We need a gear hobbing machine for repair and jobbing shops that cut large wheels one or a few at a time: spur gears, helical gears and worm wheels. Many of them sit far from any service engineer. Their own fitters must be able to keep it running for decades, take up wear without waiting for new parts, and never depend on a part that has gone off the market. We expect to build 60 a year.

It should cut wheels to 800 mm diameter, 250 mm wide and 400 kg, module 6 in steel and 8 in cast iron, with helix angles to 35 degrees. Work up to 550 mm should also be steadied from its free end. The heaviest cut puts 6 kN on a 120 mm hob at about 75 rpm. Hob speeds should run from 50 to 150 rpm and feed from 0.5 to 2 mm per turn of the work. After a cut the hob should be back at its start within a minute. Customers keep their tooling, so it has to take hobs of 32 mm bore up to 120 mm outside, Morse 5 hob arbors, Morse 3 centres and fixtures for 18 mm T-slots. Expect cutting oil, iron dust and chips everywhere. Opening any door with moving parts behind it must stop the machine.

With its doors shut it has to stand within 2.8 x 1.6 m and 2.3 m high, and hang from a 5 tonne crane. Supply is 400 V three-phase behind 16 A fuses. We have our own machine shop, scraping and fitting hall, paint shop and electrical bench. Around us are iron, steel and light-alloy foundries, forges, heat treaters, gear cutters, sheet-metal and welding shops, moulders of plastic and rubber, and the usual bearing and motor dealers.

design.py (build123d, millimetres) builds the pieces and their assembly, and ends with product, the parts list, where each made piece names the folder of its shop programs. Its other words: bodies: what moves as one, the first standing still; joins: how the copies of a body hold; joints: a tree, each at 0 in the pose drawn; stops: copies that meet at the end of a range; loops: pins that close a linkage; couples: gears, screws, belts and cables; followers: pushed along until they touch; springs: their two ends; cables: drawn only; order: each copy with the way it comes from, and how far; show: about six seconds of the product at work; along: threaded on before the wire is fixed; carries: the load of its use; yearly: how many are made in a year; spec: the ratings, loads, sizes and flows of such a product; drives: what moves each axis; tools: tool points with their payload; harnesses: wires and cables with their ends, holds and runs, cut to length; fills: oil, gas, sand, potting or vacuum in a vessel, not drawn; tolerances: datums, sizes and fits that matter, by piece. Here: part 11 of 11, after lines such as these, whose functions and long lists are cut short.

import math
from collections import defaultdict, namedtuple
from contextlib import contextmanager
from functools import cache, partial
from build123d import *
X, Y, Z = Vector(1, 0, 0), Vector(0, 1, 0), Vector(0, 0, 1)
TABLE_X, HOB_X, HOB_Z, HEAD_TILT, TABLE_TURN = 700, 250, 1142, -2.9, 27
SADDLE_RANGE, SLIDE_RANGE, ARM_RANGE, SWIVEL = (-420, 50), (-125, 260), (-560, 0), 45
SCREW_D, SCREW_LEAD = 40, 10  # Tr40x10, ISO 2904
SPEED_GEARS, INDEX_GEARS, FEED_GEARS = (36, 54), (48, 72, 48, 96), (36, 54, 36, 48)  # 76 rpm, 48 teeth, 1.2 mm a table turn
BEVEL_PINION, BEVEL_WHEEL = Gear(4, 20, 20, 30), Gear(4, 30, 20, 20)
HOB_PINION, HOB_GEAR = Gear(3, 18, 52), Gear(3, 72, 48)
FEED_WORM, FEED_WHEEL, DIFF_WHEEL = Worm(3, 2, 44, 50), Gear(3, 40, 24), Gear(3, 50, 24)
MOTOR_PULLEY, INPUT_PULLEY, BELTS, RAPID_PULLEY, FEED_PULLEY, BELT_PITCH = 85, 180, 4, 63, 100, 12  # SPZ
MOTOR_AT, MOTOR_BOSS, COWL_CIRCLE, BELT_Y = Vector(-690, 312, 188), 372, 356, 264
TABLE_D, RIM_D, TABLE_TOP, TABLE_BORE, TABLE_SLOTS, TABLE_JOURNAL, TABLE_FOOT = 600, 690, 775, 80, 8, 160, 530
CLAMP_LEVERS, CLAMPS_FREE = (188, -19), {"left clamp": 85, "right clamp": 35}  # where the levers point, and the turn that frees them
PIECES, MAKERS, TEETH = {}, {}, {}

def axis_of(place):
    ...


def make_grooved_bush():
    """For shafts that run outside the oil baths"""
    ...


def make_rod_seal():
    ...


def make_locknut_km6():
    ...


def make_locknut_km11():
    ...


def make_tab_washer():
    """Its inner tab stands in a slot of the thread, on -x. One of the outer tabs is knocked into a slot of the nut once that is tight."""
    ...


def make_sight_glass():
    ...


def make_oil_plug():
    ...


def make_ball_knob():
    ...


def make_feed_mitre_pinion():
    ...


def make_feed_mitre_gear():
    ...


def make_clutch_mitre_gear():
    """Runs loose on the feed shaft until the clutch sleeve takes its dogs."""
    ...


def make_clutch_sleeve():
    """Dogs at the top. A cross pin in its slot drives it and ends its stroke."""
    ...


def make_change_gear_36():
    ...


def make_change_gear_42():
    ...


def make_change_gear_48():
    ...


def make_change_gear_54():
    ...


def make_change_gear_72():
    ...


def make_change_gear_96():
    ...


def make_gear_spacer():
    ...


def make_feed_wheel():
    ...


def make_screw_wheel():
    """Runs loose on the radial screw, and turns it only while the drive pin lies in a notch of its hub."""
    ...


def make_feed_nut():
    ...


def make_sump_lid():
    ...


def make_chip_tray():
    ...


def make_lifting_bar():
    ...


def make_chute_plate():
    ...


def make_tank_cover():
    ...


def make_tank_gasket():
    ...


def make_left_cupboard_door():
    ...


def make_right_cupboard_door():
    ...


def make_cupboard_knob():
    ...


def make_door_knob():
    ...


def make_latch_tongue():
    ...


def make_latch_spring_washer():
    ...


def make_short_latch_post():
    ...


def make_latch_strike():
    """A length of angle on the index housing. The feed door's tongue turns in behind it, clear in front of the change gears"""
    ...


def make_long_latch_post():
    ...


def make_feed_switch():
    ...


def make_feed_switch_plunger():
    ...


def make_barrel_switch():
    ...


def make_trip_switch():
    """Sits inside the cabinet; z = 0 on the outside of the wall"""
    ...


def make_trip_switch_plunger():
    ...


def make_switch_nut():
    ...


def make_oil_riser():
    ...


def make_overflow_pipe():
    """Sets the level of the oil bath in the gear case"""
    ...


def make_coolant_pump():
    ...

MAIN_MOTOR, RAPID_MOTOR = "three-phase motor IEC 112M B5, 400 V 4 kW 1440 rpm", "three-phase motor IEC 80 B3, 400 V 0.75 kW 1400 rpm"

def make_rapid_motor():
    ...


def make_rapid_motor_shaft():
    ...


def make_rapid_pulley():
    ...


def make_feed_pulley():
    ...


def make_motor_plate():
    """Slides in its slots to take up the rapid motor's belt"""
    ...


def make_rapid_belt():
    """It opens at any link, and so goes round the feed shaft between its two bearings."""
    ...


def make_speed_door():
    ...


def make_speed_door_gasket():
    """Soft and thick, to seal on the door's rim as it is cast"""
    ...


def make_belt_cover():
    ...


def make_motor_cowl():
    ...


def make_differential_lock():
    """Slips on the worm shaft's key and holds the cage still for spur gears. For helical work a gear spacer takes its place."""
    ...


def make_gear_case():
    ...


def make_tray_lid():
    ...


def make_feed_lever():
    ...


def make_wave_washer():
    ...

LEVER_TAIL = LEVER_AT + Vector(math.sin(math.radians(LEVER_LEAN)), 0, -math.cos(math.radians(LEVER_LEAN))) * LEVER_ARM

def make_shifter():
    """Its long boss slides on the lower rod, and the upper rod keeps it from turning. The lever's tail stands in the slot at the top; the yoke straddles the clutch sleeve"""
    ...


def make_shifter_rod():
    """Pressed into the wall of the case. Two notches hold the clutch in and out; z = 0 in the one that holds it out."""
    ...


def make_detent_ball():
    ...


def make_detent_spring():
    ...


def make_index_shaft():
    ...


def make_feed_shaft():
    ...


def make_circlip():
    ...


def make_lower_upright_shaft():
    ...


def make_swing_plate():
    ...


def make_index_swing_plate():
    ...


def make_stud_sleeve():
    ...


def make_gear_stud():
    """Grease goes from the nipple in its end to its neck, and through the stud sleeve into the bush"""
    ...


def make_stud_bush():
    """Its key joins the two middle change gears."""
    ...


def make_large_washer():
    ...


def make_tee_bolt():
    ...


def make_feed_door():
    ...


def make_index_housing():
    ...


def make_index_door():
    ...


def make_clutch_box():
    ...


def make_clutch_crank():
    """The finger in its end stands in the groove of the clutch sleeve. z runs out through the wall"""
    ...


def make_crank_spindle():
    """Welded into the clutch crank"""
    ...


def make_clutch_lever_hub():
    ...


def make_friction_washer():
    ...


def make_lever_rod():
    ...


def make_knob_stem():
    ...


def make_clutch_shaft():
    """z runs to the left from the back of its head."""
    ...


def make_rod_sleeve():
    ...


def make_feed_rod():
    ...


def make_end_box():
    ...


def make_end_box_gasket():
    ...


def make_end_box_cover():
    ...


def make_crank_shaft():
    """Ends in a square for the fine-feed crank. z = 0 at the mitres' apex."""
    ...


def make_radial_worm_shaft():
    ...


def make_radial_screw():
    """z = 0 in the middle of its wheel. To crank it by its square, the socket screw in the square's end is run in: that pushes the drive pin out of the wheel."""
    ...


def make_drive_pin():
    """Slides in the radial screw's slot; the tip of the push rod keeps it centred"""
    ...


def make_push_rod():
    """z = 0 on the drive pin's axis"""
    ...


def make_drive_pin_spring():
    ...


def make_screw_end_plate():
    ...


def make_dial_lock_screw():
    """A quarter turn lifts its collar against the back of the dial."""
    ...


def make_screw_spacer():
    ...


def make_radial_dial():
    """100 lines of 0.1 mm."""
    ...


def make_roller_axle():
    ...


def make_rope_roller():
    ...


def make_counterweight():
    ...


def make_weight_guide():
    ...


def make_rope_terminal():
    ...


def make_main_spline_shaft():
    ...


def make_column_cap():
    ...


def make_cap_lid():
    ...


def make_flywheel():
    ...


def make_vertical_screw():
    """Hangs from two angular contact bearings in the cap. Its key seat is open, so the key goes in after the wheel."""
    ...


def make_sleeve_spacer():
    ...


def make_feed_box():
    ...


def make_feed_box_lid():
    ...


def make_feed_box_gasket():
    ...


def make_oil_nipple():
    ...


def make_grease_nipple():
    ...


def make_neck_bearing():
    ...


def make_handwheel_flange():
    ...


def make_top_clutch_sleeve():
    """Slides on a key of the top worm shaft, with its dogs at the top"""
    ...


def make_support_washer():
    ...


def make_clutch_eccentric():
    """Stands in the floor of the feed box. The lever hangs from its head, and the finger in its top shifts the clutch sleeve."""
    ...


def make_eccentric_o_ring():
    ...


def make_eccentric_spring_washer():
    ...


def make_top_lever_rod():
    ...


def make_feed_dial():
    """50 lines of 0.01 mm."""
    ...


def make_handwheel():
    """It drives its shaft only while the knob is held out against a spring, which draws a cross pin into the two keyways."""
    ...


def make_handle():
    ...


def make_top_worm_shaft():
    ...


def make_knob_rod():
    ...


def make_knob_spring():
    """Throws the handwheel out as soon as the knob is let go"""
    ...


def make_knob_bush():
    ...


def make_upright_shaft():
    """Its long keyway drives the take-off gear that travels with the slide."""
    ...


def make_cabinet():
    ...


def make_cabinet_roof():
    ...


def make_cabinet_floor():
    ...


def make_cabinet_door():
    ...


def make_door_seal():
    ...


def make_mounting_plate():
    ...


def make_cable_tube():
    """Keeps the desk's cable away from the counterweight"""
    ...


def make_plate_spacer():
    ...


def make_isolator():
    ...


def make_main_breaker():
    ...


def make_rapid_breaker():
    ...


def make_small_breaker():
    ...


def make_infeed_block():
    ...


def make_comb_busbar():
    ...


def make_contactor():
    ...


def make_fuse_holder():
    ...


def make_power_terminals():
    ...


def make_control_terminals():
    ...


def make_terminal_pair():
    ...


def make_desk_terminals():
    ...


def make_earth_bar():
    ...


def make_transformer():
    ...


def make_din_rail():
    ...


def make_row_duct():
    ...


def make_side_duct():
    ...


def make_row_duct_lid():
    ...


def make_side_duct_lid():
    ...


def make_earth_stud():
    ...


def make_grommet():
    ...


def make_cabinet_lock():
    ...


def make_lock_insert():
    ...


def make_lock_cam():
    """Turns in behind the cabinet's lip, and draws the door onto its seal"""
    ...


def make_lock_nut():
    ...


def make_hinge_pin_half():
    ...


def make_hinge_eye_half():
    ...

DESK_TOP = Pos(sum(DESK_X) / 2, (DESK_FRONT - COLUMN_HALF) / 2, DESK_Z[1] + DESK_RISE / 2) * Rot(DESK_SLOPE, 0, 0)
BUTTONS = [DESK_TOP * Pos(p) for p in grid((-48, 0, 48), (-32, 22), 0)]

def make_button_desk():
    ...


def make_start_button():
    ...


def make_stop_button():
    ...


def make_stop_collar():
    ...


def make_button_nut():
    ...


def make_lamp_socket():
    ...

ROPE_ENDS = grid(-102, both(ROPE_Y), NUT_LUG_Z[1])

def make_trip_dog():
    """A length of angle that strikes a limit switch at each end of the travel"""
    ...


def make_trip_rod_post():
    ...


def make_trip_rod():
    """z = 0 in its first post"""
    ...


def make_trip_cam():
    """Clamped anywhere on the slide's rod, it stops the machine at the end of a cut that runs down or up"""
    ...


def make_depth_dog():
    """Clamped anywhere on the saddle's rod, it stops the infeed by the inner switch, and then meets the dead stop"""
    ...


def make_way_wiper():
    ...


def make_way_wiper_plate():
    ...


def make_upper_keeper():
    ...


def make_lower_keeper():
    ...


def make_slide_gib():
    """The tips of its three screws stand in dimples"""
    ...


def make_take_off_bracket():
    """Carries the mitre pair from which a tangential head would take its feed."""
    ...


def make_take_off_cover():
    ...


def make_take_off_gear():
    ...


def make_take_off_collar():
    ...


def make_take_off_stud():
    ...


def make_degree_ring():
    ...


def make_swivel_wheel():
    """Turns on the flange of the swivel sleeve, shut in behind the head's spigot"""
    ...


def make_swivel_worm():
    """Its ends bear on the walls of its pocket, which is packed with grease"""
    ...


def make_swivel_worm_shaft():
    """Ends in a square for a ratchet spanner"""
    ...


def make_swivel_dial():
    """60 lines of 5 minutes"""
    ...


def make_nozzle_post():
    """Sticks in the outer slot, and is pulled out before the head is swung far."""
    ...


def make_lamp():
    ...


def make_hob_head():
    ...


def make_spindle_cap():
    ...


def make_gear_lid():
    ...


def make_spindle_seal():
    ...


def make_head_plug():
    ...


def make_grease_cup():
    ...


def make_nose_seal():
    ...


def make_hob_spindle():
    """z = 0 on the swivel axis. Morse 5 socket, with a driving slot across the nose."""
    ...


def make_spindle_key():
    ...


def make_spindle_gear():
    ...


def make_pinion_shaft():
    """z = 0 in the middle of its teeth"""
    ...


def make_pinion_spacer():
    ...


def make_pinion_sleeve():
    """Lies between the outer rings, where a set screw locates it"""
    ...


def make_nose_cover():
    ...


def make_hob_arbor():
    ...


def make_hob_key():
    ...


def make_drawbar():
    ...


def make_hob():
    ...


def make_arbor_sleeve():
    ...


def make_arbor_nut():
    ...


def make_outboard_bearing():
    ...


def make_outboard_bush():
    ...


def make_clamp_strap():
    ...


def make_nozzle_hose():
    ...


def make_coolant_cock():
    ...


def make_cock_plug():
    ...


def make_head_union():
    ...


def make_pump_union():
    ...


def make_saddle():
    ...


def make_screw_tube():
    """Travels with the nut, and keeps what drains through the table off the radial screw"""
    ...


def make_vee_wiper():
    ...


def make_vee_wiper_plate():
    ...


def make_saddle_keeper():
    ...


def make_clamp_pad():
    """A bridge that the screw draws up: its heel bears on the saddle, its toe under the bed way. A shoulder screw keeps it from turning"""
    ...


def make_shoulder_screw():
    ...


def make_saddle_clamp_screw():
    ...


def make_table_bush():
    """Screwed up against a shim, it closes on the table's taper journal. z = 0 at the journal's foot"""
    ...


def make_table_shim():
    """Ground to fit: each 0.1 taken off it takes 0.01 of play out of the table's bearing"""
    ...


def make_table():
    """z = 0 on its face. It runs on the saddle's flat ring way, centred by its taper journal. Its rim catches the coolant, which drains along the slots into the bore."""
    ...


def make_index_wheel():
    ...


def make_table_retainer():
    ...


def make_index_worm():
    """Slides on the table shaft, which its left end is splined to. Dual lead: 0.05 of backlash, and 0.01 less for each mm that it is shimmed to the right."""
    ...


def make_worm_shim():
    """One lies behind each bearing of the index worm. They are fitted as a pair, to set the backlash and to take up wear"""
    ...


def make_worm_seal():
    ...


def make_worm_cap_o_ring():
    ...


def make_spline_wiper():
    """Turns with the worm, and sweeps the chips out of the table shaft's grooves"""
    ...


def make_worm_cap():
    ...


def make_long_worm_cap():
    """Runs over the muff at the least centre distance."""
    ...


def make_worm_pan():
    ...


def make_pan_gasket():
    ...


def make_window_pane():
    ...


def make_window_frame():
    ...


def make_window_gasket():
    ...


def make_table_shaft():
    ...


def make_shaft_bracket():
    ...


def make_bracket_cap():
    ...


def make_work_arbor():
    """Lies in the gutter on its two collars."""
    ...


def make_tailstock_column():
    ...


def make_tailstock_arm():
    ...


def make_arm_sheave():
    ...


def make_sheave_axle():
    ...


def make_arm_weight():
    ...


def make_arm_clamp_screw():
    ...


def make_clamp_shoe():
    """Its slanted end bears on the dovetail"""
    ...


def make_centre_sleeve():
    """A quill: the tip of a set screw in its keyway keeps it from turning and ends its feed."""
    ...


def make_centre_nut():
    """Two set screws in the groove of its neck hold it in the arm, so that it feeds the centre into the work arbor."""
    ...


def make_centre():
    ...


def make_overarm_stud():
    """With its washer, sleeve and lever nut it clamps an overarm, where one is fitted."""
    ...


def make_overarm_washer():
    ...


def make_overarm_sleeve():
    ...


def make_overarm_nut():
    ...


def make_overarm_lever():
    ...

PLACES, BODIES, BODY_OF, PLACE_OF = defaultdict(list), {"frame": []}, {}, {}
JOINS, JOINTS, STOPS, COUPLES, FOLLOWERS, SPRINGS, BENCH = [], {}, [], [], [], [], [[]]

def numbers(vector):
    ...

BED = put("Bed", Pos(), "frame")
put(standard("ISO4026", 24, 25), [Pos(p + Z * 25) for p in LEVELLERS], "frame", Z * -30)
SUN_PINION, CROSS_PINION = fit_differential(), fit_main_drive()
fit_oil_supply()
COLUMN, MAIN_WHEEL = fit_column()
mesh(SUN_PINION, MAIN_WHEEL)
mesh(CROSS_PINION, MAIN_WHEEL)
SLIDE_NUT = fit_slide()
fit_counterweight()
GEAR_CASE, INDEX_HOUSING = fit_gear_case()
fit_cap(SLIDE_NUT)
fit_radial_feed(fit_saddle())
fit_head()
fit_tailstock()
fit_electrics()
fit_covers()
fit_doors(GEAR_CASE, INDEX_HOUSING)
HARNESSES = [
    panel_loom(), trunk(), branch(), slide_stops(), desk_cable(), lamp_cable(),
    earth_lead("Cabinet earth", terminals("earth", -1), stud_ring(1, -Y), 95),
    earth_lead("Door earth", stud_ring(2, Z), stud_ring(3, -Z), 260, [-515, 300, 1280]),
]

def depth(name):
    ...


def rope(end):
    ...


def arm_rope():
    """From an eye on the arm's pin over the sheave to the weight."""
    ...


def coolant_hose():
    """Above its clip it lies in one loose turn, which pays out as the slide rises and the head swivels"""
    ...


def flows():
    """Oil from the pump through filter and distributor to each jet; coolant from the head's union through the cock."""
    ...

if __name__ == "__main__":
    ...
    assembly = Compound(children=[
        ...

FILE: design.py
        *[place * make_tab_washer() for place in PLACES["Tab washer"]],  # Tab washer
        *[place * make_locknut_km11() for place in PLACES["Locknut KM11"]],  # Locknut KM11
        *[place * make_feed_nut() for place in PLACES["Feed nut"]],  # Feed nut
        *[place * MAKERS["Cap screw M8x30"]() for place in PLACES["Cap screw M8x30"]],  # Cap screw M8x30
        *[place * make_rope_terminal() for place in PLACES["Rope terminal"]],  # Rope terminal
        *[place * MAKERS["Pin 12x40"]() for place in PLACES["Pin 12x40"]],  # Pin 12x40
        *[place * make_sight_glass() for place in PLACES["Sight glass"]],  # Sight glass
        *[place * make_oil_nipple() for place in PLACES["Oil nipple"]],  # Oil nipple
        *[place * make_trip_dog() for place in PLACES["Trip dog"]],  # Trip dog

        *[place * make_slide_gib() for place in PLACES["Slide gib"]],  # Slide gib
        *[place * MAKERS["Set screw M8x30"]() for place in PLACES["Set screw M8x30"]],  # Set screw M8x30
        *[place * make_upper_keeper() for place in PLACES["Upper keeper"]],  # Upper keeper
        *[place * make_lower_keeper() for place in PLACES["Lower keeper"]],  # Lower keeper
        *[place * MAKERS["Cap screw M10x40"]() for place in PLACES["Cap screw M10x40"]],  # Cap screw M10x40
        *[place * make_way_wiper() for place in PLACES["Way wiper"]],  # Way wiper
        *[place * make_way_wiper_plate() for place in PLACES["Way wiper plate"]],  # Way wiper plate
        *[place * MAKERS["Button screw M4x12"]() for place in PLACES["Button screw M4x12"]],  # Button screw M4x12
        *[place * make_trip_rod_post() for place in PLACES["Trip rod post"]],  # Trip rod post
        *[place * make_trip_cam() for place in PLACES["Trip cam"]],  # Trip cam
        *[place * make_trip_rod() for place in PLACES["Trip rod"]],  # Trip rod
        *[place * make_main_spline_shaft() for place in PLACES["Main spline shaft"]],  # Main spline shaft
        *[place * make_weight_guide() for place in PLACES["Weight guide"]],  # Weight guide
        *[place * make_counterweight() for place in PLACES["Counterweight"]],  # Counterweight
        *[place * make_rope_roller() for place in PLACES["Rope roller"]],  # Rope roller
        *[place * make_roller_axle() for place in PLACES["Roller axle"]],  # Roller axle
        *[place * make_gear_case() for place in PLACES["Gear case"]],  # Gear case
        *[place * make_grooved_bush() for place in PLACES["Grooved bush"]],  # Grooved bush
        *[place * make_grease_nipple() for place in PLACES["Grease nipple"]],  # Grease nipple
        *[place * make_feed_mitre_gear() for place in PLACES["Feed mitre gear"]],  # Feed mitre gear
        *[place * make_lower_upright_shaft() for place in PLACES["Lower upright shaft"]],  # Lower upright shaft
        *[place * make_shifter() for place in PLACES["Shifter"]],  # Shifter
        *[place * MAKERS["Pin 10x45"]() for place in PLACES["Pin 10x45"]],  # Pin 10x45
        *[place * make_clutch_sleeve() for place in PLACES["Clutch sleeve"]],  # Clutch sleeve
        *[place * make_shifter_rod() for place in PLACES["Shifter rod"]],  # Shifter rod
        *[place * make_detent_ball() for place in PLACES["Detent ball"]],  # Detent ball
        *[place * make_detent_spring() for place in PLACES["Detent spring"]],  # Detent spring
        *[place * MAKERS["Set screw M10x12"]() for place in PLACES["Set screw M10x12"]],  # Set screw M10x12
        *[place * make_feed_pulley() for place in PLACES["Feed pulley"]],  # Feed pulley
        *[place * make_clutch_mitre_gear() for place in PLACES["Clutch mitre gear"]],  # Clutch mitre gear
        *[place * make_circlip() for place in PLACES["Circlip"]],  # Circlip
        *[place * make_feed_shaft() for place in PLACES["Feed shaft"]],  # Feed shaft
        *[place * make_feed_mitre_pinion() for place in PLACES["Feed mitre pinion"]],  # Feed mitre pinion
        *[place * make_feed_switch_plunger() for place in PLACES["Feed switch plunger"]],  # Feed switch plunger
        *[place * make_feed_switch() for place in PLACES["Feed switch"]],  # Feed switch
        *[place * make_feed_wheel() for place in PLACES["Feed wheel"]],  # Feed wheel
        *[place * make_index_shaft() for place in PLACES["Index shaft"]],  # Index shaft
        *[place * make_overflow_pipe() for place in PLACES["Overflow pipe"]],  # Overflow pipe
        *[place * make_rapid_motor() for place in PLACES["Rapid motor"]],  # Rapid motor
        *[place * make_rapid_motor_shaft() for place in PLACES["Rapid motor shaft"]],  # Rapid motor shaft
        *[place * make_rapid_pulley() for place in PLACES["Rapid pulley"]],  # Rapid pulley
        *[place * make_motor_plate() for place in PLACES["Motor plate"]],  # Motor plate
        *[place * MAKERS["Hex bolt M8x20"]() for place in PLACES["Hex bolt M8x20"]],  # Hex bolt M8x20
        *[place * make_rapid_belt() for place in PLACES["Rapid belt"]],  # Rapid belt
        *[place * make_tray_lid() for place in PLACES["Tray lid"]],  # Tray lid
        *[place * make_feed_lever() for place in PLACES["Feed lever"]],  # Feed lever
        *[place * make_wave_washer() for place in PLACES["Wave washer"]],  # Wave washer
        *[place * MAKERS["Pin 8x60"]() for place in PLACES["Pin 8x60"]],  # Pin 8x60
        *[place * make_index_housing() for place in PLACES["Index housing"]],  # Index housing
        *[place * make_index_swing_plate() for place in PLACES["Index swing plate"]],  # Index swing plate
        *[place * make_gear_stud() for place in PLACES["Gear stud"]],  # Gear stud
        *[place * make_change_gear_48() for place in PLACES["Change gear 48"]],  # Change gear 48
        *[place * make_gear_spacer() for place in PLACES["Gear spacer"]],  # Gear spacer
        *[place * make_stud_sleeve() for place in PLACES["Stud sleeve"]],  # Stud sleeve
        *[place * make_stud_bush() for place in PLACES["Stud bush"]],  # Stud bush
        *[place * make_change_gear_72() for place in PLACES["Change gear 72"]],  # Change gear 72
        *[place * make_large_washer() for place in PLACES["Large washer"]],  # Large washer
        *[place * make_change_gear_42() for place in PLACES["Change gear 42"]],  # Change gear 42
        *[place * make_change_gear_96() for place in PLACES["Change gear 96"]],  # Change gear 96
        *[place * make_swing_plate() for place in PLACES["Swing plate"]],  # Swing plate
        *[place * make_change_gear_36() for place in PLACES["Change gear 36"]],  # Change gear 36
        *[place * make_change_gear_54() for place in PLACES["Change gear 54"]],  # Change gear 54
        *[place * make_differential_lock() for place in PLACES["Differential lock"]],  # Differential lock
        *[place * make_column_cap() for place in PLACES["Column cap"]],  # Column cap
        *[place * MAKERS["Bearing 7206 inner"]() for place in PLACES["Bearing 7206 inner"]],  # Bearing 7206 inner
        *[place * MAKERS["Bearing 7206 outer"]() for place in PLACES["Bearing 7206 outer"]],  # Bearing 7206 outer
        *[place * make_sleeve_spacer() for place in PLACES["Sleeve spacer"]],  # Sleeve spacer
        *[place * make_vertical_screw() for place in PLACES["Vertical screw"]],  # Vertical screw
        *[place * make_take_off_bracket() for place in PLACES["Take-off bracket"]],  # Take-off bracket
        *[place * make_take_off_gear() for place in PLACES["Take-off gear"]],  # Take-off gear
        *[place * make_take_off_stud() for place in PLACES["Take-off stud"]],  # Take-off stud
        *[place * make_take_off_collar() for place in PLACES["Take-off collar"]],  # Take-off collar
        *[place * make_upright_shaft() for place in PLACES["Upright shaft"]],  # Upright shaft
        *[place * MAKERS["Set screw M8x20"]() for place in PLACES["Set screw M8x20"]],  # Set screw M8x20
        *[place * make_take_off_cover() for place in PLACES["Take-off cover"]],  # Take-off cover
        *[place * make_feed_box() for place in PLACES["Feed box"]],  # Feed box
        *[place * make_neck_bearing() for place in PLACES["Neck bearing"]],  # Neck bearing
        *[place * make_rod_seal() for place in PLACES["Rod seal"]],  # Rod seal
        *[place * make_oil_plug() for place in PLACES["Oil plug"]],  # Oil plug
        *[place * MAKERS["Pin 8x40"]() for place in PLACES["Pin 8x40"]],  # Pin 8x40
        *[place * make_top_worm_shaft() for place in PLACES["Top worm shaft"]],  # Top worm shaft
        *[place * make_top_clutch_sleeve() for place in PLACES["Top clutch sleeve"]],  # Top clutch sleeve
        *[place * make_support_washer() for place in PLACES["Support washer"]],  # Support washer
        *[place * make_handwheel_flange() for place in PLACES["Handwheel flange"]],  # Handwheel flange
        *[place * make_clutch_eccentric() for place in PLACES["Clutch eccentric"]],  # Clutch eccentric
        *[place * make_eccentric_spring_washer() for place in PLACES["Eccentric spring washer"]],  # Eccentric spring washer
        *[place * make_eccentric_o_ring() for place in PLACES["Eccentric O-ring"]],  # Eccentric O-ring
        *[place * MAKERS["Set screw M6x20"]() for place in PLACES["Set screw M6x20"]],  # Set screw M6x20
        *[place * make_top_lever_rod() for place in PLACES["Top lever rod"]],  # Top lever rod
        *[place * make_ball_knob() for place in PLACES["Ball knob"]],  # Ball knob
        *[place * make_feed_dial() for place in PLACES["Feed dial"]],  # Feed dial
        *[place * make_knob_rod() for place in PLACES["Knob rod"]],  # Knob rod
        *[place * make_knob_spring() for place in PLACES["Knob spring"]],  # Knob spring
        *[place * make_knob_bush() for place in PLACES["Knob bush"]],  # Knob bush
        *[place * make_handwheel() for place in PLACES["Handwheel"]],  # Handwheel
        *[place * make_handle() for place in PLACES["Handle"]],  # Handle
        *[place * MAKERS["Set screw M12x60"]() for place in PLACES["Set screw M12x60"]],  # Set screw M12x60
        *[place * make_feed_box_gasket() for place in PLACES["Feed box gasket"]],  # Feed box gasket
        *[place * make_feed_box_lid() for place in PLACES["Feed box lid"]],  # Feed box lid
        *[place * make_oil_riser() for place in PLACES["Oil riser"]],  # Oil riser
        *[place * make_cap_lid() for place in PLACES["Cap lid"]],  # Cap lid
        *[place * make_flywheel() for place in PLACES["Flywheel"]],  # Flywheel
        *[place * make_saddle() for place in PLACES["Saddle"]],  # Saddle
        *[place * make_table_shim() for place in PLACES["Table shim"]],  # Table shim
        *[place * make_table_bush() for place in PLACES["Table bush"]],  # Table bush
        *[place * make_table() for place in PLACES["Table"]],  # Table
        *[place * make_index_wheel() for place in PLACES["Index wheel"]],  # Index wheel
        *[place * make_index_worm() for place in PLACES["Index worm"]],  # Index worm
        *[place * make_worm_shim() for place in PLACES["Worm shim"]],  # Worm shim
        *[place * make_spline_wiper() for place in PLACES["Spline wiper"]],  # Spline wiper
        *[place * make_long_worm_cap() for place in PLACES["Long worm cap"]],  # Long worm cap
        *[place * make_worm_seal() for place in PLACES["Worm seal"]],  # Worm seal
        *[place * make_worm_cap_o_ring() for place in PLACES["Worm cap O-ring"]],  # Worm cap O-ring
        *[place * make_worm_cap() for place in PLACES["Worm cap"]],  # Worm cap
        *[place * make_table_retainer() for place in PLACES["Table retainer"]],  # Table retainer
        *[place * make_screw_tube() for place in PLACES["Screw tube"]],  # Screw tube
        *[place * make_pan_gasket() for place in PLACES["Pan gasket"]],  # Pan gasket
        *[place * make_worm_pan() for place in PLACES["Worm pan"]],  # Worm pan
        *[place * make_window_gasket() for place in PLACES["Window gasket"]],  # Window gasket
        *[place * make_window_pane() for place in PLACES["Window pane"]],  # Window pane
        *[place * make_window_frame() for place in PLACES["Window frame"]],  # Window frame
        *[place * make_vee_wiper() for place in PLACES["Vee wiper"]],  # Vee wiper
        *[place * make_vee_wiper_plate() for place in PLACES["Vee wiper plate"]],  # Vee wiper plate
        *[place * make_saddle_keeper() for place in PLACES["Saddle keeper"]],  # Saddle keeper
        *[place * make_clamp_pad() for place in PLACES["Clamp pad"]],  # Clamp pad
        *[place * make_shoulder_screw() for place in PLACES["Shoulder screw"]],  # Shoulder screw
        *[place * make_saddle_clamp_screw() for place in PLACES["Saddle clamp screw"]],  # Saddle clamp screw
        *[place * make_lever_rod() for place in PLACES["Lever rod"]],  # Lever rod
        *[place * make_table_shaft() for place in PLACES["Table shaft"]],  # Table shaft
        *[place * make_shaft_bracket() for place in PLACES["Shaft bracket"]],  # Shaft bracket
        *[place * make_bracket_cap() for place in PLACES["Bracket cap"]],  # Bracket cap
        *[place * make_depth_dog() for place in PLACES["Depth dog"]],  # Depth dog
        *[place * MAKERS["Pin 6x26"]() for place in PLACES["Pin 6x26"]],  # Pin 6x26
        *[place * make_clutch_box() for place in PLACES["Clutch box"]],  # Clutch box
        *[place * make_clutch_shaft() for place in PLACES["Clutch shaft"]],  # Clutch shaft
        *[place * make_clutch_crank() for place in PLACES["Clutch crank"]],  # Clutch crank
        *[place * make_crank_spindle() for place in PLACES["Crank spindle"]],  # Crank spindle
        *[place * MAKERS["Pin 10x20"]() for place in PLACES["Pin 10x20"]],  # Pin 10x20
        *[place * make_friction_washer() for place in PLACES["Friction washer"]],  # Friction washer
        *[place * make_clutch_lever_hub() for place in PLACES["Clutch lever hub"]],  # Clutch lever hub
        *[place * make_knob_stem() for place in PLACES["Knob stem"]],  # Knob stem
        *[place * make_rod_sleeve() for place in PLACES["Rod sleeve"]],  # Rod sleeve
        *[place * make_feed_rod() for place in PLACES["Feed rod"]],  # Feed rod
        *[place * make_radial_screw() for place in PLACES["Radial screw"]],  # Radial screw
        *[place * make_drive_pin_spring() for place in PLACES["Drive pin spring"]],  # Drive pin spring
        *[place * make_drive_pin() for place in PLACES["Drive pin"]],  # Drive pin
        *[place * make_push_rod() for place in PLACES["Push rod"]],  # Push rod
        *[place * make_screw_wheel() for place in PLACES["Screw wheel"]],  # Screw wheel
        *[place * make_screw_spacer() for place in PLACES["Screw spacer"]],  # Screw spacer
        *[place * make_screw_end_plate() for place in PLACES["Screw end plate"]],  # Screw end plate
        *[place * make_dial_lock_screw() for place in PLACES["Dial lock screw"]],  # Dial lock screw
        *[place * make_radial_dial() for place in PLACES["Radial dial"]],  # Radial dial
        *[place * make_locknut_km6() for place in PLACES["Locknut KM6"]],  # Locknut KM6
        *[place * make_radial_worm_shaft() for place in PLACES["Radial worm shaft"]],  # Radial worm shaft
        *[place * make_end_box() for place in PLACES["End box"]],  # End box
        *[place * make_crank_shaft() for place in PLACES["Crank shaft"]],  # Crank shaft
        *[place * make_end_box_gasket() for place in PLACES["End box gasket"]],  # End box gasket
        *[place * make_end_box_cover() for place in PLACES["End box cover"]],  # End box cover
        *[place * make_swivel_worm() for place in PLACES["Swivel worm"]],  # Swivel worm
        *[place * make_swivel_worm_shaft() for place in PLACES["Swivel worm shaft"]],  # Swivel worm shaft
        *[place * make_swivel_wheel() for place in PLACES["Swivel wheel"]],  # Swivel wheel
        *[place * make_swivel_dial() for place in PLACES["Swivel dial"]],  # Swivel dial
        *[place * MAKERS["Pin 3x28"]() for place in PLACES["Pin 3x28"]],  # Pin 3x28
        *[place * make_tee_bolt() for place in PLACES["Tee bolt"]],  # Tee bolt
        *[place * make_degree_ring() for place in PLACES["Degree ring"]],  # Degree ring
        *[place * make_hob_head() for place in PLACES["Hob head"]],  # Hob head
        *[place * make_pinion_shaft() for place in PLACES["Pinion shaft"]],  # Pinion shaft
        *[place * make_pinion_spacer() for place in PLACES["Pinion spacer"]],  # Pinion spacer
        *[place * make_pinion_sleeve() for place in PLACES["Pinion sleeve"]],  # Pinion sleeve
        *[place * make_spindle_cap() for place in PLACES["Spindle cap"]],  # Spindle cap
        *[place * MAKERS["Cap screw M12x65"]() for place in PLACES["Cap screw M12x65"]],  # Cap screw M12x65
        *[place * make_hob_spindle() for place in PLACES["Hob spindle"]],  # Hob spindle
        *[place * MAKERS["Bearing 32913 inner"]() for place in PLACES["Bearing 32913 inner"]],  # Bearing 32913 inner
        *[place * MAKERS["Bearing 32913 outer"]() for place in PLACES["Bearing 32913 outer"]],  # Bearing 32913 outer
        *[place * MAKERS["Bearing 32011 inner"]() for place in PLACES["Bearing 32011 inner"]],  # Bearing 32011 inner
        *[place * MAKERS["Bearing 32011 outer"]() for place in PLACES["Bearing 32011 outer"]],  # Bearing 32011 outer
        *[place * make_spindle_key() for place in PLACES["Spindle key"]],  # Spindle key
        *[place * make_spindle_gear() for place in PLACES["Spindle gear"]],  # Spindle gear
        *[place * make_gear_lid() for place in PLACES["Gear lid"]],  # Gear lid
        *[place * make_spindle_seal() for place in PLACES["Spindle seal"]],  # Spindle seal
        *[place * make_nose_cover() for place in PLACES["Nose cover"]],  # Nose cover
        *[place * make_nose_seal() for place in PLACES["Nose seal"]],  # Nose seal
        *[place * MAKERS["Cap screw M5x16"]() for place in PLACES["Cap screw M5x16"]],  # Cap screw M5x16
        *[place * make_head_plug() for place in PLACES["Head plug"]],  # Head plug
        *[place * make_grease_cup() for place in PLACES["Grease cup"]],  # Grease cup
        *[place * make_hob_arbor() for place in PLACES["Hob arbor"]],  # Hob arbor
        *[place * make_drawbar() for place in PLACES["Drawbar"]],  # Drawbar
        *[place * make_hob_key() for place in PLACES["Hob key"]],  # Hob key
        *[place * make_hob() for place in PLACES["Hob"]],  # Hob
        *[place * make_arbor_sleeve() for place in PLACES["Arbor sleeve"]],  # Arbor sleeve
        *[place * make_outboard_bearing() for place in PLACES["Outboard bearing"]],  # Outboard bearing
        *[place * make_outboard_bush() for place in PLACES["Outboard bush"]],  # Outboard bush
        *[place * make_clamp_strap() for place in PLACES["Clamp strap"]],  # Clamp strap
        *[place * MAKERS["Hex bolt M12x45"]() for place in PLACES["Hex bolt M12x45"]],  # Hex bolt M12x45
        *[place * make_arbor_nut() for place in PLACES["Arbor nut"]],  # Arbor nut
        *[place * make_nozzle_hose() for place in PLACES["Nozzle hose"]],  # Nozzle hose
        *[place * make_coolant_cock() for place in PLACES["Coolant cock"]],  # Coolant cock
        *[place * make_cock_plug() for place in PLACES["Cock plug"]],  # Cock plug
        *[place * make_head_union() for place in PLACES["Head union"]],  # Head union
        *[place * make_nozzle_post() for place in PLACES["Nozzle post"]],  # Nozzle post
        *[place * make_tailstock_column() for place in PLACES["Tailstock column"]],  # Tailstock column
        *[place * make_arm_sheave() for place in PLACES["Arm sheave"]],  # Arm sheave
        *[place * make_sheave_axle() for place in PLACES["Sheave axle"]],  # Sheave axle
        *[place * make_arm_weight() for place in PLACES["Arm weight"]],  # Arm weight
        *[place * make_tailstock_arm() for place in PLACES["Tailstock arm"]],  # Tailstock arm
        *[place * make_centre_sleeve() for place in PLACES["Centre sleeve"]],  # Centre sleeve
        *[place * make_centre_nut() for place in PLACES["Centre nut"]],  # Centre nut
        *[place * MAKERS["Pin 10x80"]() for place in PLACES["Pin 10x80"]],  # Pin 10x80
        *[place * make_centre() for place in PLACES["Centre"]],  # Centre
        *[place * MAKERS["Hex bolt M12x100"]() for place in PLACES["Hex bolt M12x100"]],  # Hex bolt M12x100
        *[place * make_clamp_shoe() for place in PLACES["Clamp shoe"]],  # Clamp shoe
        *[place * make_arm_clamp_screw() for place in PLACES["Arm clamp screw"]],  # Arm clamp screw
        *[place * make_overarm_stud() for place in PLACES["Overarm stud"]],  # Overarm stud
        *[place * make_overarm_washer() for place in PLACES["Overarm washer"]],  # Overarm washer
        *[place * make_overarm_sleeve() for place in PLACES["Overarm sleeve"]],  # Overarm sleeve
        *[place * make_overarm_nut() for place in PLACES["Overarm nut"]],  # Overarm nut
        *[place * make_overarm_lever() for place in PLACES["Overarm lever"]],  # Overarm lever
        *[place * make_cable_tube() for place in PLACES["Cable tube"]],  # Cable tube
        *[place * make_cabinet() for place in PLACES["Cabinet"]],  # Cabinet
        *[place * make_cabinet_floor() for place in PLACES["Cabinet floor"]],  # Cabinet floor
        *[place * make_cabinet_roof() for place in PLACES["Cabinet roof"]],  # Cabinet roof
        *[place * make_earth_stud() for place in PLACES["Earth stud"]],  # Earth stud
        *[place * MAKERS["Nut M6"]() for place in PLACES["Nut M6"]],  # Nut M6
        *[place * MAKERS["Gland M40"]() for place in PLACES["Gland M40"]],  # Gland M40
        *[place * MAKERS["Gland nut M40"]() for place in PLACES["Gland nut M40"]],  # Gland nut M40
        *[place * MAKERS["Gland M25"]() for place in PLACES["Gland M25"]],  # Gland M25
        *[place * MAKERS["Gland nut M25"]() for place in PLACES["Gland nut M25"]],  # Gland nut M25
        *[place * MAKERS["Gland M16"]() for place in PLACES["Gland M16"]],  # Gland M16
        *[place * MAKERS["Gland nut M16"]() for place in PLACES["Gland nut M16"]],  # Gland nut M16
        *[place * make_grommet() for place in PLACES["Grommet"]],  # Grommet
        *[place * make_plate_spacer() for place in PLACES["Plate spacer"]],  # Plate spacer
        *[place * make_mounting_plate() for place in PLACES["Mounting plate"]],  # Mounting plate
        *[place * make_din_rail() for place in PLACES["DIN rail"]],  # DIN rail
        *[place * make_row_duct() for place in PLACES["Row duct"]],  # Row duct
        *[place * make_side_duct() for place in PLACES["Side duct"]],  # Side duct
        *[place * make_small_breaker() for place in PLACES["Small breaker"]],  # Small breaker
        *[place * make_main_breaker() for place in PLACES["Main breaker"]],  # Main breaker
        *[place * make_rapid_breaker() for place in PLACES["Rapid breaker"]],  # Rapid breaker
        *[place * make_infeed_block() for place in PLACES["Infeed block"]],  # Infeed block
        *[place * make_contactor() for place in PLACES["Contactor"]],  # Contactor
        *[place * make_fuse_holder() for place in PLACES["Fuse holder"]],  # Fuse holder
        *[place * make_terminal_pair() for place in PLACES["Terminal pair"]],  # Terminal pair
        *[place * make_power_terminals() for place in PLACES["Power terminals"]],  # Power terminals
        *[place * make_earth_bar() for place in PLACES["Earth bar"]],  # Earth bar
        *[place * make_desk_terminals() for place in PLACES["Desk terminals"]],  # Desk terminals
        *[place * make_control_terminals() for place in PLACES["Control terminals"]],  # Control terminals
        *[place * make_isolator() for place in PLACES["Isolator"]],  # Isolator
        *[place * make_transformer() for place in PLACES["Transformer"]],  # Transformer
        *[place * make_comb_busbar() for place in PLACES["Comb busbar"]],  # Comb busbar
        *[place * make_row_duct_lid() for place in PLACES["Row duct lid"]],  # Row duct lid
        *[place * make_side_duct_lid() for place in PLACES["Side duct lid"]],  # Side duct lid
        *[place * make_trip_switch_plunger() for place in PLACES["Trip switch plunger"]],  # Trip switch plunger
        *[place * make_trip_switch() for place in PLACES["Trip switch"]],  # Trip switch
        *[place * make_switch_nut() for place in PLACES["Switch nut"]],  # Switch nut
        *[place * make_cabinet_door() for place in PLACES["Cabinet door"]],  # Cabinet door
        *[place * make_hinge_eye_half() for place in PLACES["Hinge eye half"]],  # Hinge eye half
        *[place * make_door_seal() for place in PLACES["Door seal"]],  # Door seal
        *[place * make_cabinet_lock() for place in PLACES["Cabinet lock"]],  # Cabinet lock
        *[place * make_lock_nut() for place in PLACES["Lock nut"]],  # Lock nut
        *[place * make_lock_insert() for place in PLACES["Lock insert"]],  # Lock insert
        *[place * make_lock_cam() for place in PLACES["Lock cam"]],  # Lock cam
        *[place * make_hinge_pin_half() for place in PLACES["Hinge pin half"]],  # Hinge pin half
        *[place * make_button_desk() for place in PLACES["Button desk"]],  # Button desk
        *[place * make_start_button() for place in PLACES["Start button"]],  # Start button
        *[place * make_stop_collar() for place in PLACES["Stop collar"]],  # Stop collar
        *[place * make_stop_button() for place in PLACES["Stop button"]],  # Stop button
        *[place * make_button_nut() for place in PLACES["Button nut"]],  # Button nut
        *[place * make_lamp_socket() for place in PLACES["Lamp socket"]],  # Lamp socket
        *[place * make_lamp() for place in PLACES["Lamp"]],  # Lamp
        *[place * MAKERS["Cable clip 8"]() for place in PLACES["Cable clip 8"]],  # Cable clip 8
        *[place * MAKERS["Cable clip 31"]() for place in PLACES["Cable clip 31"]],  # Cable clip 31
        *[place * MAKERS["Cable clip 13"]() for place in PLACES["Cable clip 13"]],  # Cable clip 13
        *[place * MAKERS["Cable clip 16"]() for place in PLACES["Cable clip 16"]],  # Cable clip 16
        *[place * MAKERS["Cable clip 18"]() for place in PLACES["Cable clip 18"]],  # Cable clip 18
        *[place * make_barrel_switch() for place in PLACES["Barrel switch"]],  # Barrel switch
        *[place * make_belt_cover() for place in PLACES["Belt cover"]],  # Belt cover
        *[place * make_motor_cowl() for place in PLACES["Motor cowl"]],  # Motor cowl
        *[place * make_tank_gasket() for place in PLACES["Tank gasket"]],  # Tank gasket
        *[place * make_tank_cover() for place in PLACES["Tank cover"]],  # Tank cover
        *[place * make_chute_plate() for place in PLACES["Chute plate"]],  # Chute plate
        *[place * make_coolant_pump() for place in PLACES["Coolant pump"]],  # Coolant pump
        *[place * make_pump_union() for place in PLACES["Pump union"]],  # Pump union
        *[place * make_work_arbor() for place in PLACES["Work arbor"]],  # Work arbor
        *[place * make_sump_lid() for place in PLACES["Sump lid"]],  # Sump lid
        *[place * make_chip_tray() for place in PLACES["Chip tray"]],  # Chip tray
        *[place * make_lifting_bar() for place in PLACES["Lifting bar"]],  # Lifting bar
        *[place * make_latch_strike() for place in PLACES["Latch strike"]],  # Latch strike
        *[place * make_feed_door() for place in PLACES["Feed door"]],  # Feed door
        *[place * make_door_knob() for place in PLACES["Door knob"]],  # Door knob
        *[place * make_latch_spring_washer() for place in PLACES["Latch spring washer"]],  # Latch spring washer
        *[place * make_latch_tongue() for place in PLACES["Latch tongue"]],  # Latch tongue
        *[place * MAKERS["Washer M5"]() for place in PLACES["Washer M5"]],  # Washer M5
        *[place * make_long_latch_post() for place in PLACES["Long latch post"]],  # Long latch post
        *[place * make_index_door() for place in PLACES["Index door"]],  # Index door
        *[place * make_short_latch_post() for place in PLACES["Short latch post"]],  # Short latch post
        *[place * make_speed_door() for place in PLACES["Speed door"]],  # Speed door
        *[place * make_speed_door_gasket() for place in PLACES["Speed door gasket"]],  # Speed door gasket
        *[place * make_left_cupboard_door() for place in PLACES["Left cupboard door"]],  # Left cupboard door
        *[place * make_right_cupboard_door() for place in PLACES["Right cupboard door"]],  # Right cupboard door
        *[place * make_cupboard_knob() for place in PLACES["Cupboard knob"]],  # Cupboard knob
    ])

MAIN_MOTOR, RAPID_MOTOR = ([f"{name} motor-1", f"{name} motor shaft-1"] for name in ("Main", "Rapid"))
HOB_RPM = 1440 * MOTOR_PULLEY / INPUT_PULLEY * SPEED_GEARS[0] / SPEED_GEARS[1] * BEVEL_PINION.teeth / BEVEL_WHEEL.teeth * HOB_PINION.teeth / HOB_GEAR.teeth

RAPID_SPEED = 1400 / 60 * RAPID_PULLEY / FEED_PULLEY * FEED_WORM.teeth / FEED_WHEEL.teeth * SCREW_LEAD
HOB_TORQUE, TABLE_TORQUE, WORK_TEETH = 410, 2000, 48  # N m; the wheel that the index gears are set for
FEED_FORCE, CUTTING_FORCE, TABLE_LOAD = 15000, 7000, 500  # N; N at a hob of 120; kg
SET_UP = {**CLAMPS_FREE, "arm clamp": 90}

product = {
    "name": "Vertical gear hobbing machine, 800 mm, module 8",
    "yearly": 60,
    "pieces": PIECES,
    "bodies": BODIES,
    "joins": JOINS,
    "joints": sorted(JOINTS.values(), key=lambda j: depth(j["name"])),
    "stops": STOPS,
    "loops": [{"between": ["shifter", "feed lever"], "type": "slot", "at": numbers(LEVER_TAIL), "axis": numbers(Y), "along": numbers(Z)}],
    "couples": COUPLES,
    "followers": FOLLOWERS,
    "springs": SPRINGS,
    # At the trial fitting the bare castings are aligned and bolted down, and their dowel holes are reamed through both
    "tolerances": {"together": [["Column", "Bed"], ["Gear case", "Bed"], ["End box", "Bed"], ["Sun pedestal", "Bed"],
                                ["Tailstock column", "Saddle"], ["Feed box", "Column cap"], ["Clutch box", "Gear case"]]},
    "drives": [
        {"joint": "hob", "by": MAIN_MOTOR, "rated": HOB_TORQUE, "peak": 2 * HOB_TORQUE, "speed": round(6 * HOB_RPM)},
        {"joint": "slide", "by": RAPID_MOTOR, "rated": FEED_FORCE, "peak": 2 * FEED_FORCE, "speed": round(RAPID_SPEED, 1)},
    ],
    "tools": [{"on": "Table-1", "at": [TABLE_X, 0, TABLE_TOP], "payload_kg": TABLE_LOAD}, {"on": "Hob arbor-1", "at": [HOB_X, 0, HOB_Z], "payload_kg": 10}],
    "carries": [{"on": ["Table-1"], "newtons": 10 * TABLE_LOAD}],
    "fills": [{"in": "Bed-1", "of": "mineral oil", "litres": 68}],  # 28 in the oil tank and gear well, 40 of cutting oil in the sump
    # Supply: 400 V, three phases and earth, 12 A, out of the floor by the Trunk to main switch Q0, and on by the comb busbar to five breakers.
    #   Main motor, 4 kW, 9 A: Q1, K1, Trunk.            Rapid motor, 0.75 kW, 2 A: Q2, K2 up and K3 down, Trunk.
    #   Coolant pump, 0.12 kW, 0.4 A: Q3, K4, Branch.    Oil pump, 0.06 kW, 0.25 A: Q4, K5, Trunk.
    # Control: 24 V, 160 VA, from transformer T behind Q5.
    #   F1, 4 A: four door switches and the feed switch (Trunk), emergency stop and five start buttons (Desk),
    #   two saddle switches (Branch), two slide switches (Slide stops), the trip switch in the cabinet's wall and the coils (Panel).
    #   F2, 4 A: the lamp, 40 W (Lamp), and the socket (Desk).
    "harnesses": HARNESSES,
    "cables": [*map(rope, ROPE_ENDS), arm_rope(), coolant_hose()],
    "order": BENCH[0],
    "show": [
        {"move": SET_UP, "seconds": 0.4},
        {"move": {"saddle": -280, "slide": 100, "arm": -300}, "seconds": 1.4},
        {"move": {**dict.fromkeys(SET_UP, 0), "quill": -2}, "seconds": 0.4},
        {"move": {"hob": 2160, "slide": -110}, "seconds": 3.5, "steady": True},
        {"move": {"slide": 0}, "seconds": 0.8},
    ],
    "spec": {
        "size": [2540, 1430, 2050],
        "grams": 4000000,
        "volts": 400,
        "watts": 5100,
        "mates": [["Table-1", "T-slot 18"], ["Hob spindle-1", "MT5 socket"], ["Hob arbor-1", "MT5 shank"], ["Hob arbor-1", "hob arbor 32"], ["Centre sleeve-1", "MT3 socket"],
                  ["Bed-1", "IEC 112 B5 bell", numbers(MOTOR_AT), numbers(Y)], ["Motor plate-1", "IEC 80 base"], ["Change gear 96-1", "keyed hub 28"],
                  ["Button desk-1", "22 hole", numbers(BUTTONS[0].position), numbers(axis_of(DESK_TOP))]],
        "work": [{"drive": "hob", "by": "motor", "out": "table", "travel": 360 / WORK_TEETH, "newtons": 1000 * TABLE_TORQUE, "rated": 1000 * HOB_TORQUE},
                 *[{"drive": name, "by": "motor", "out": name, "travel": end - start, "newtons": CUTTING_FORCE, "rated": FEED_FORCE}
                   for name, (start, end) in (("slide", SLIDE_RANGE), ("saddle", SADDLE_RANGE))]],
        "loads": [{"on": "Hob-1", "newtons": CUTTING_FORCE, "way": [0, 0, 1], "at": [HOB_X, 0, HOB_Z]}, {"joint": "hob", "newton_metres": HOB_TORQUE}],
        "flows": flows(),
    },
}
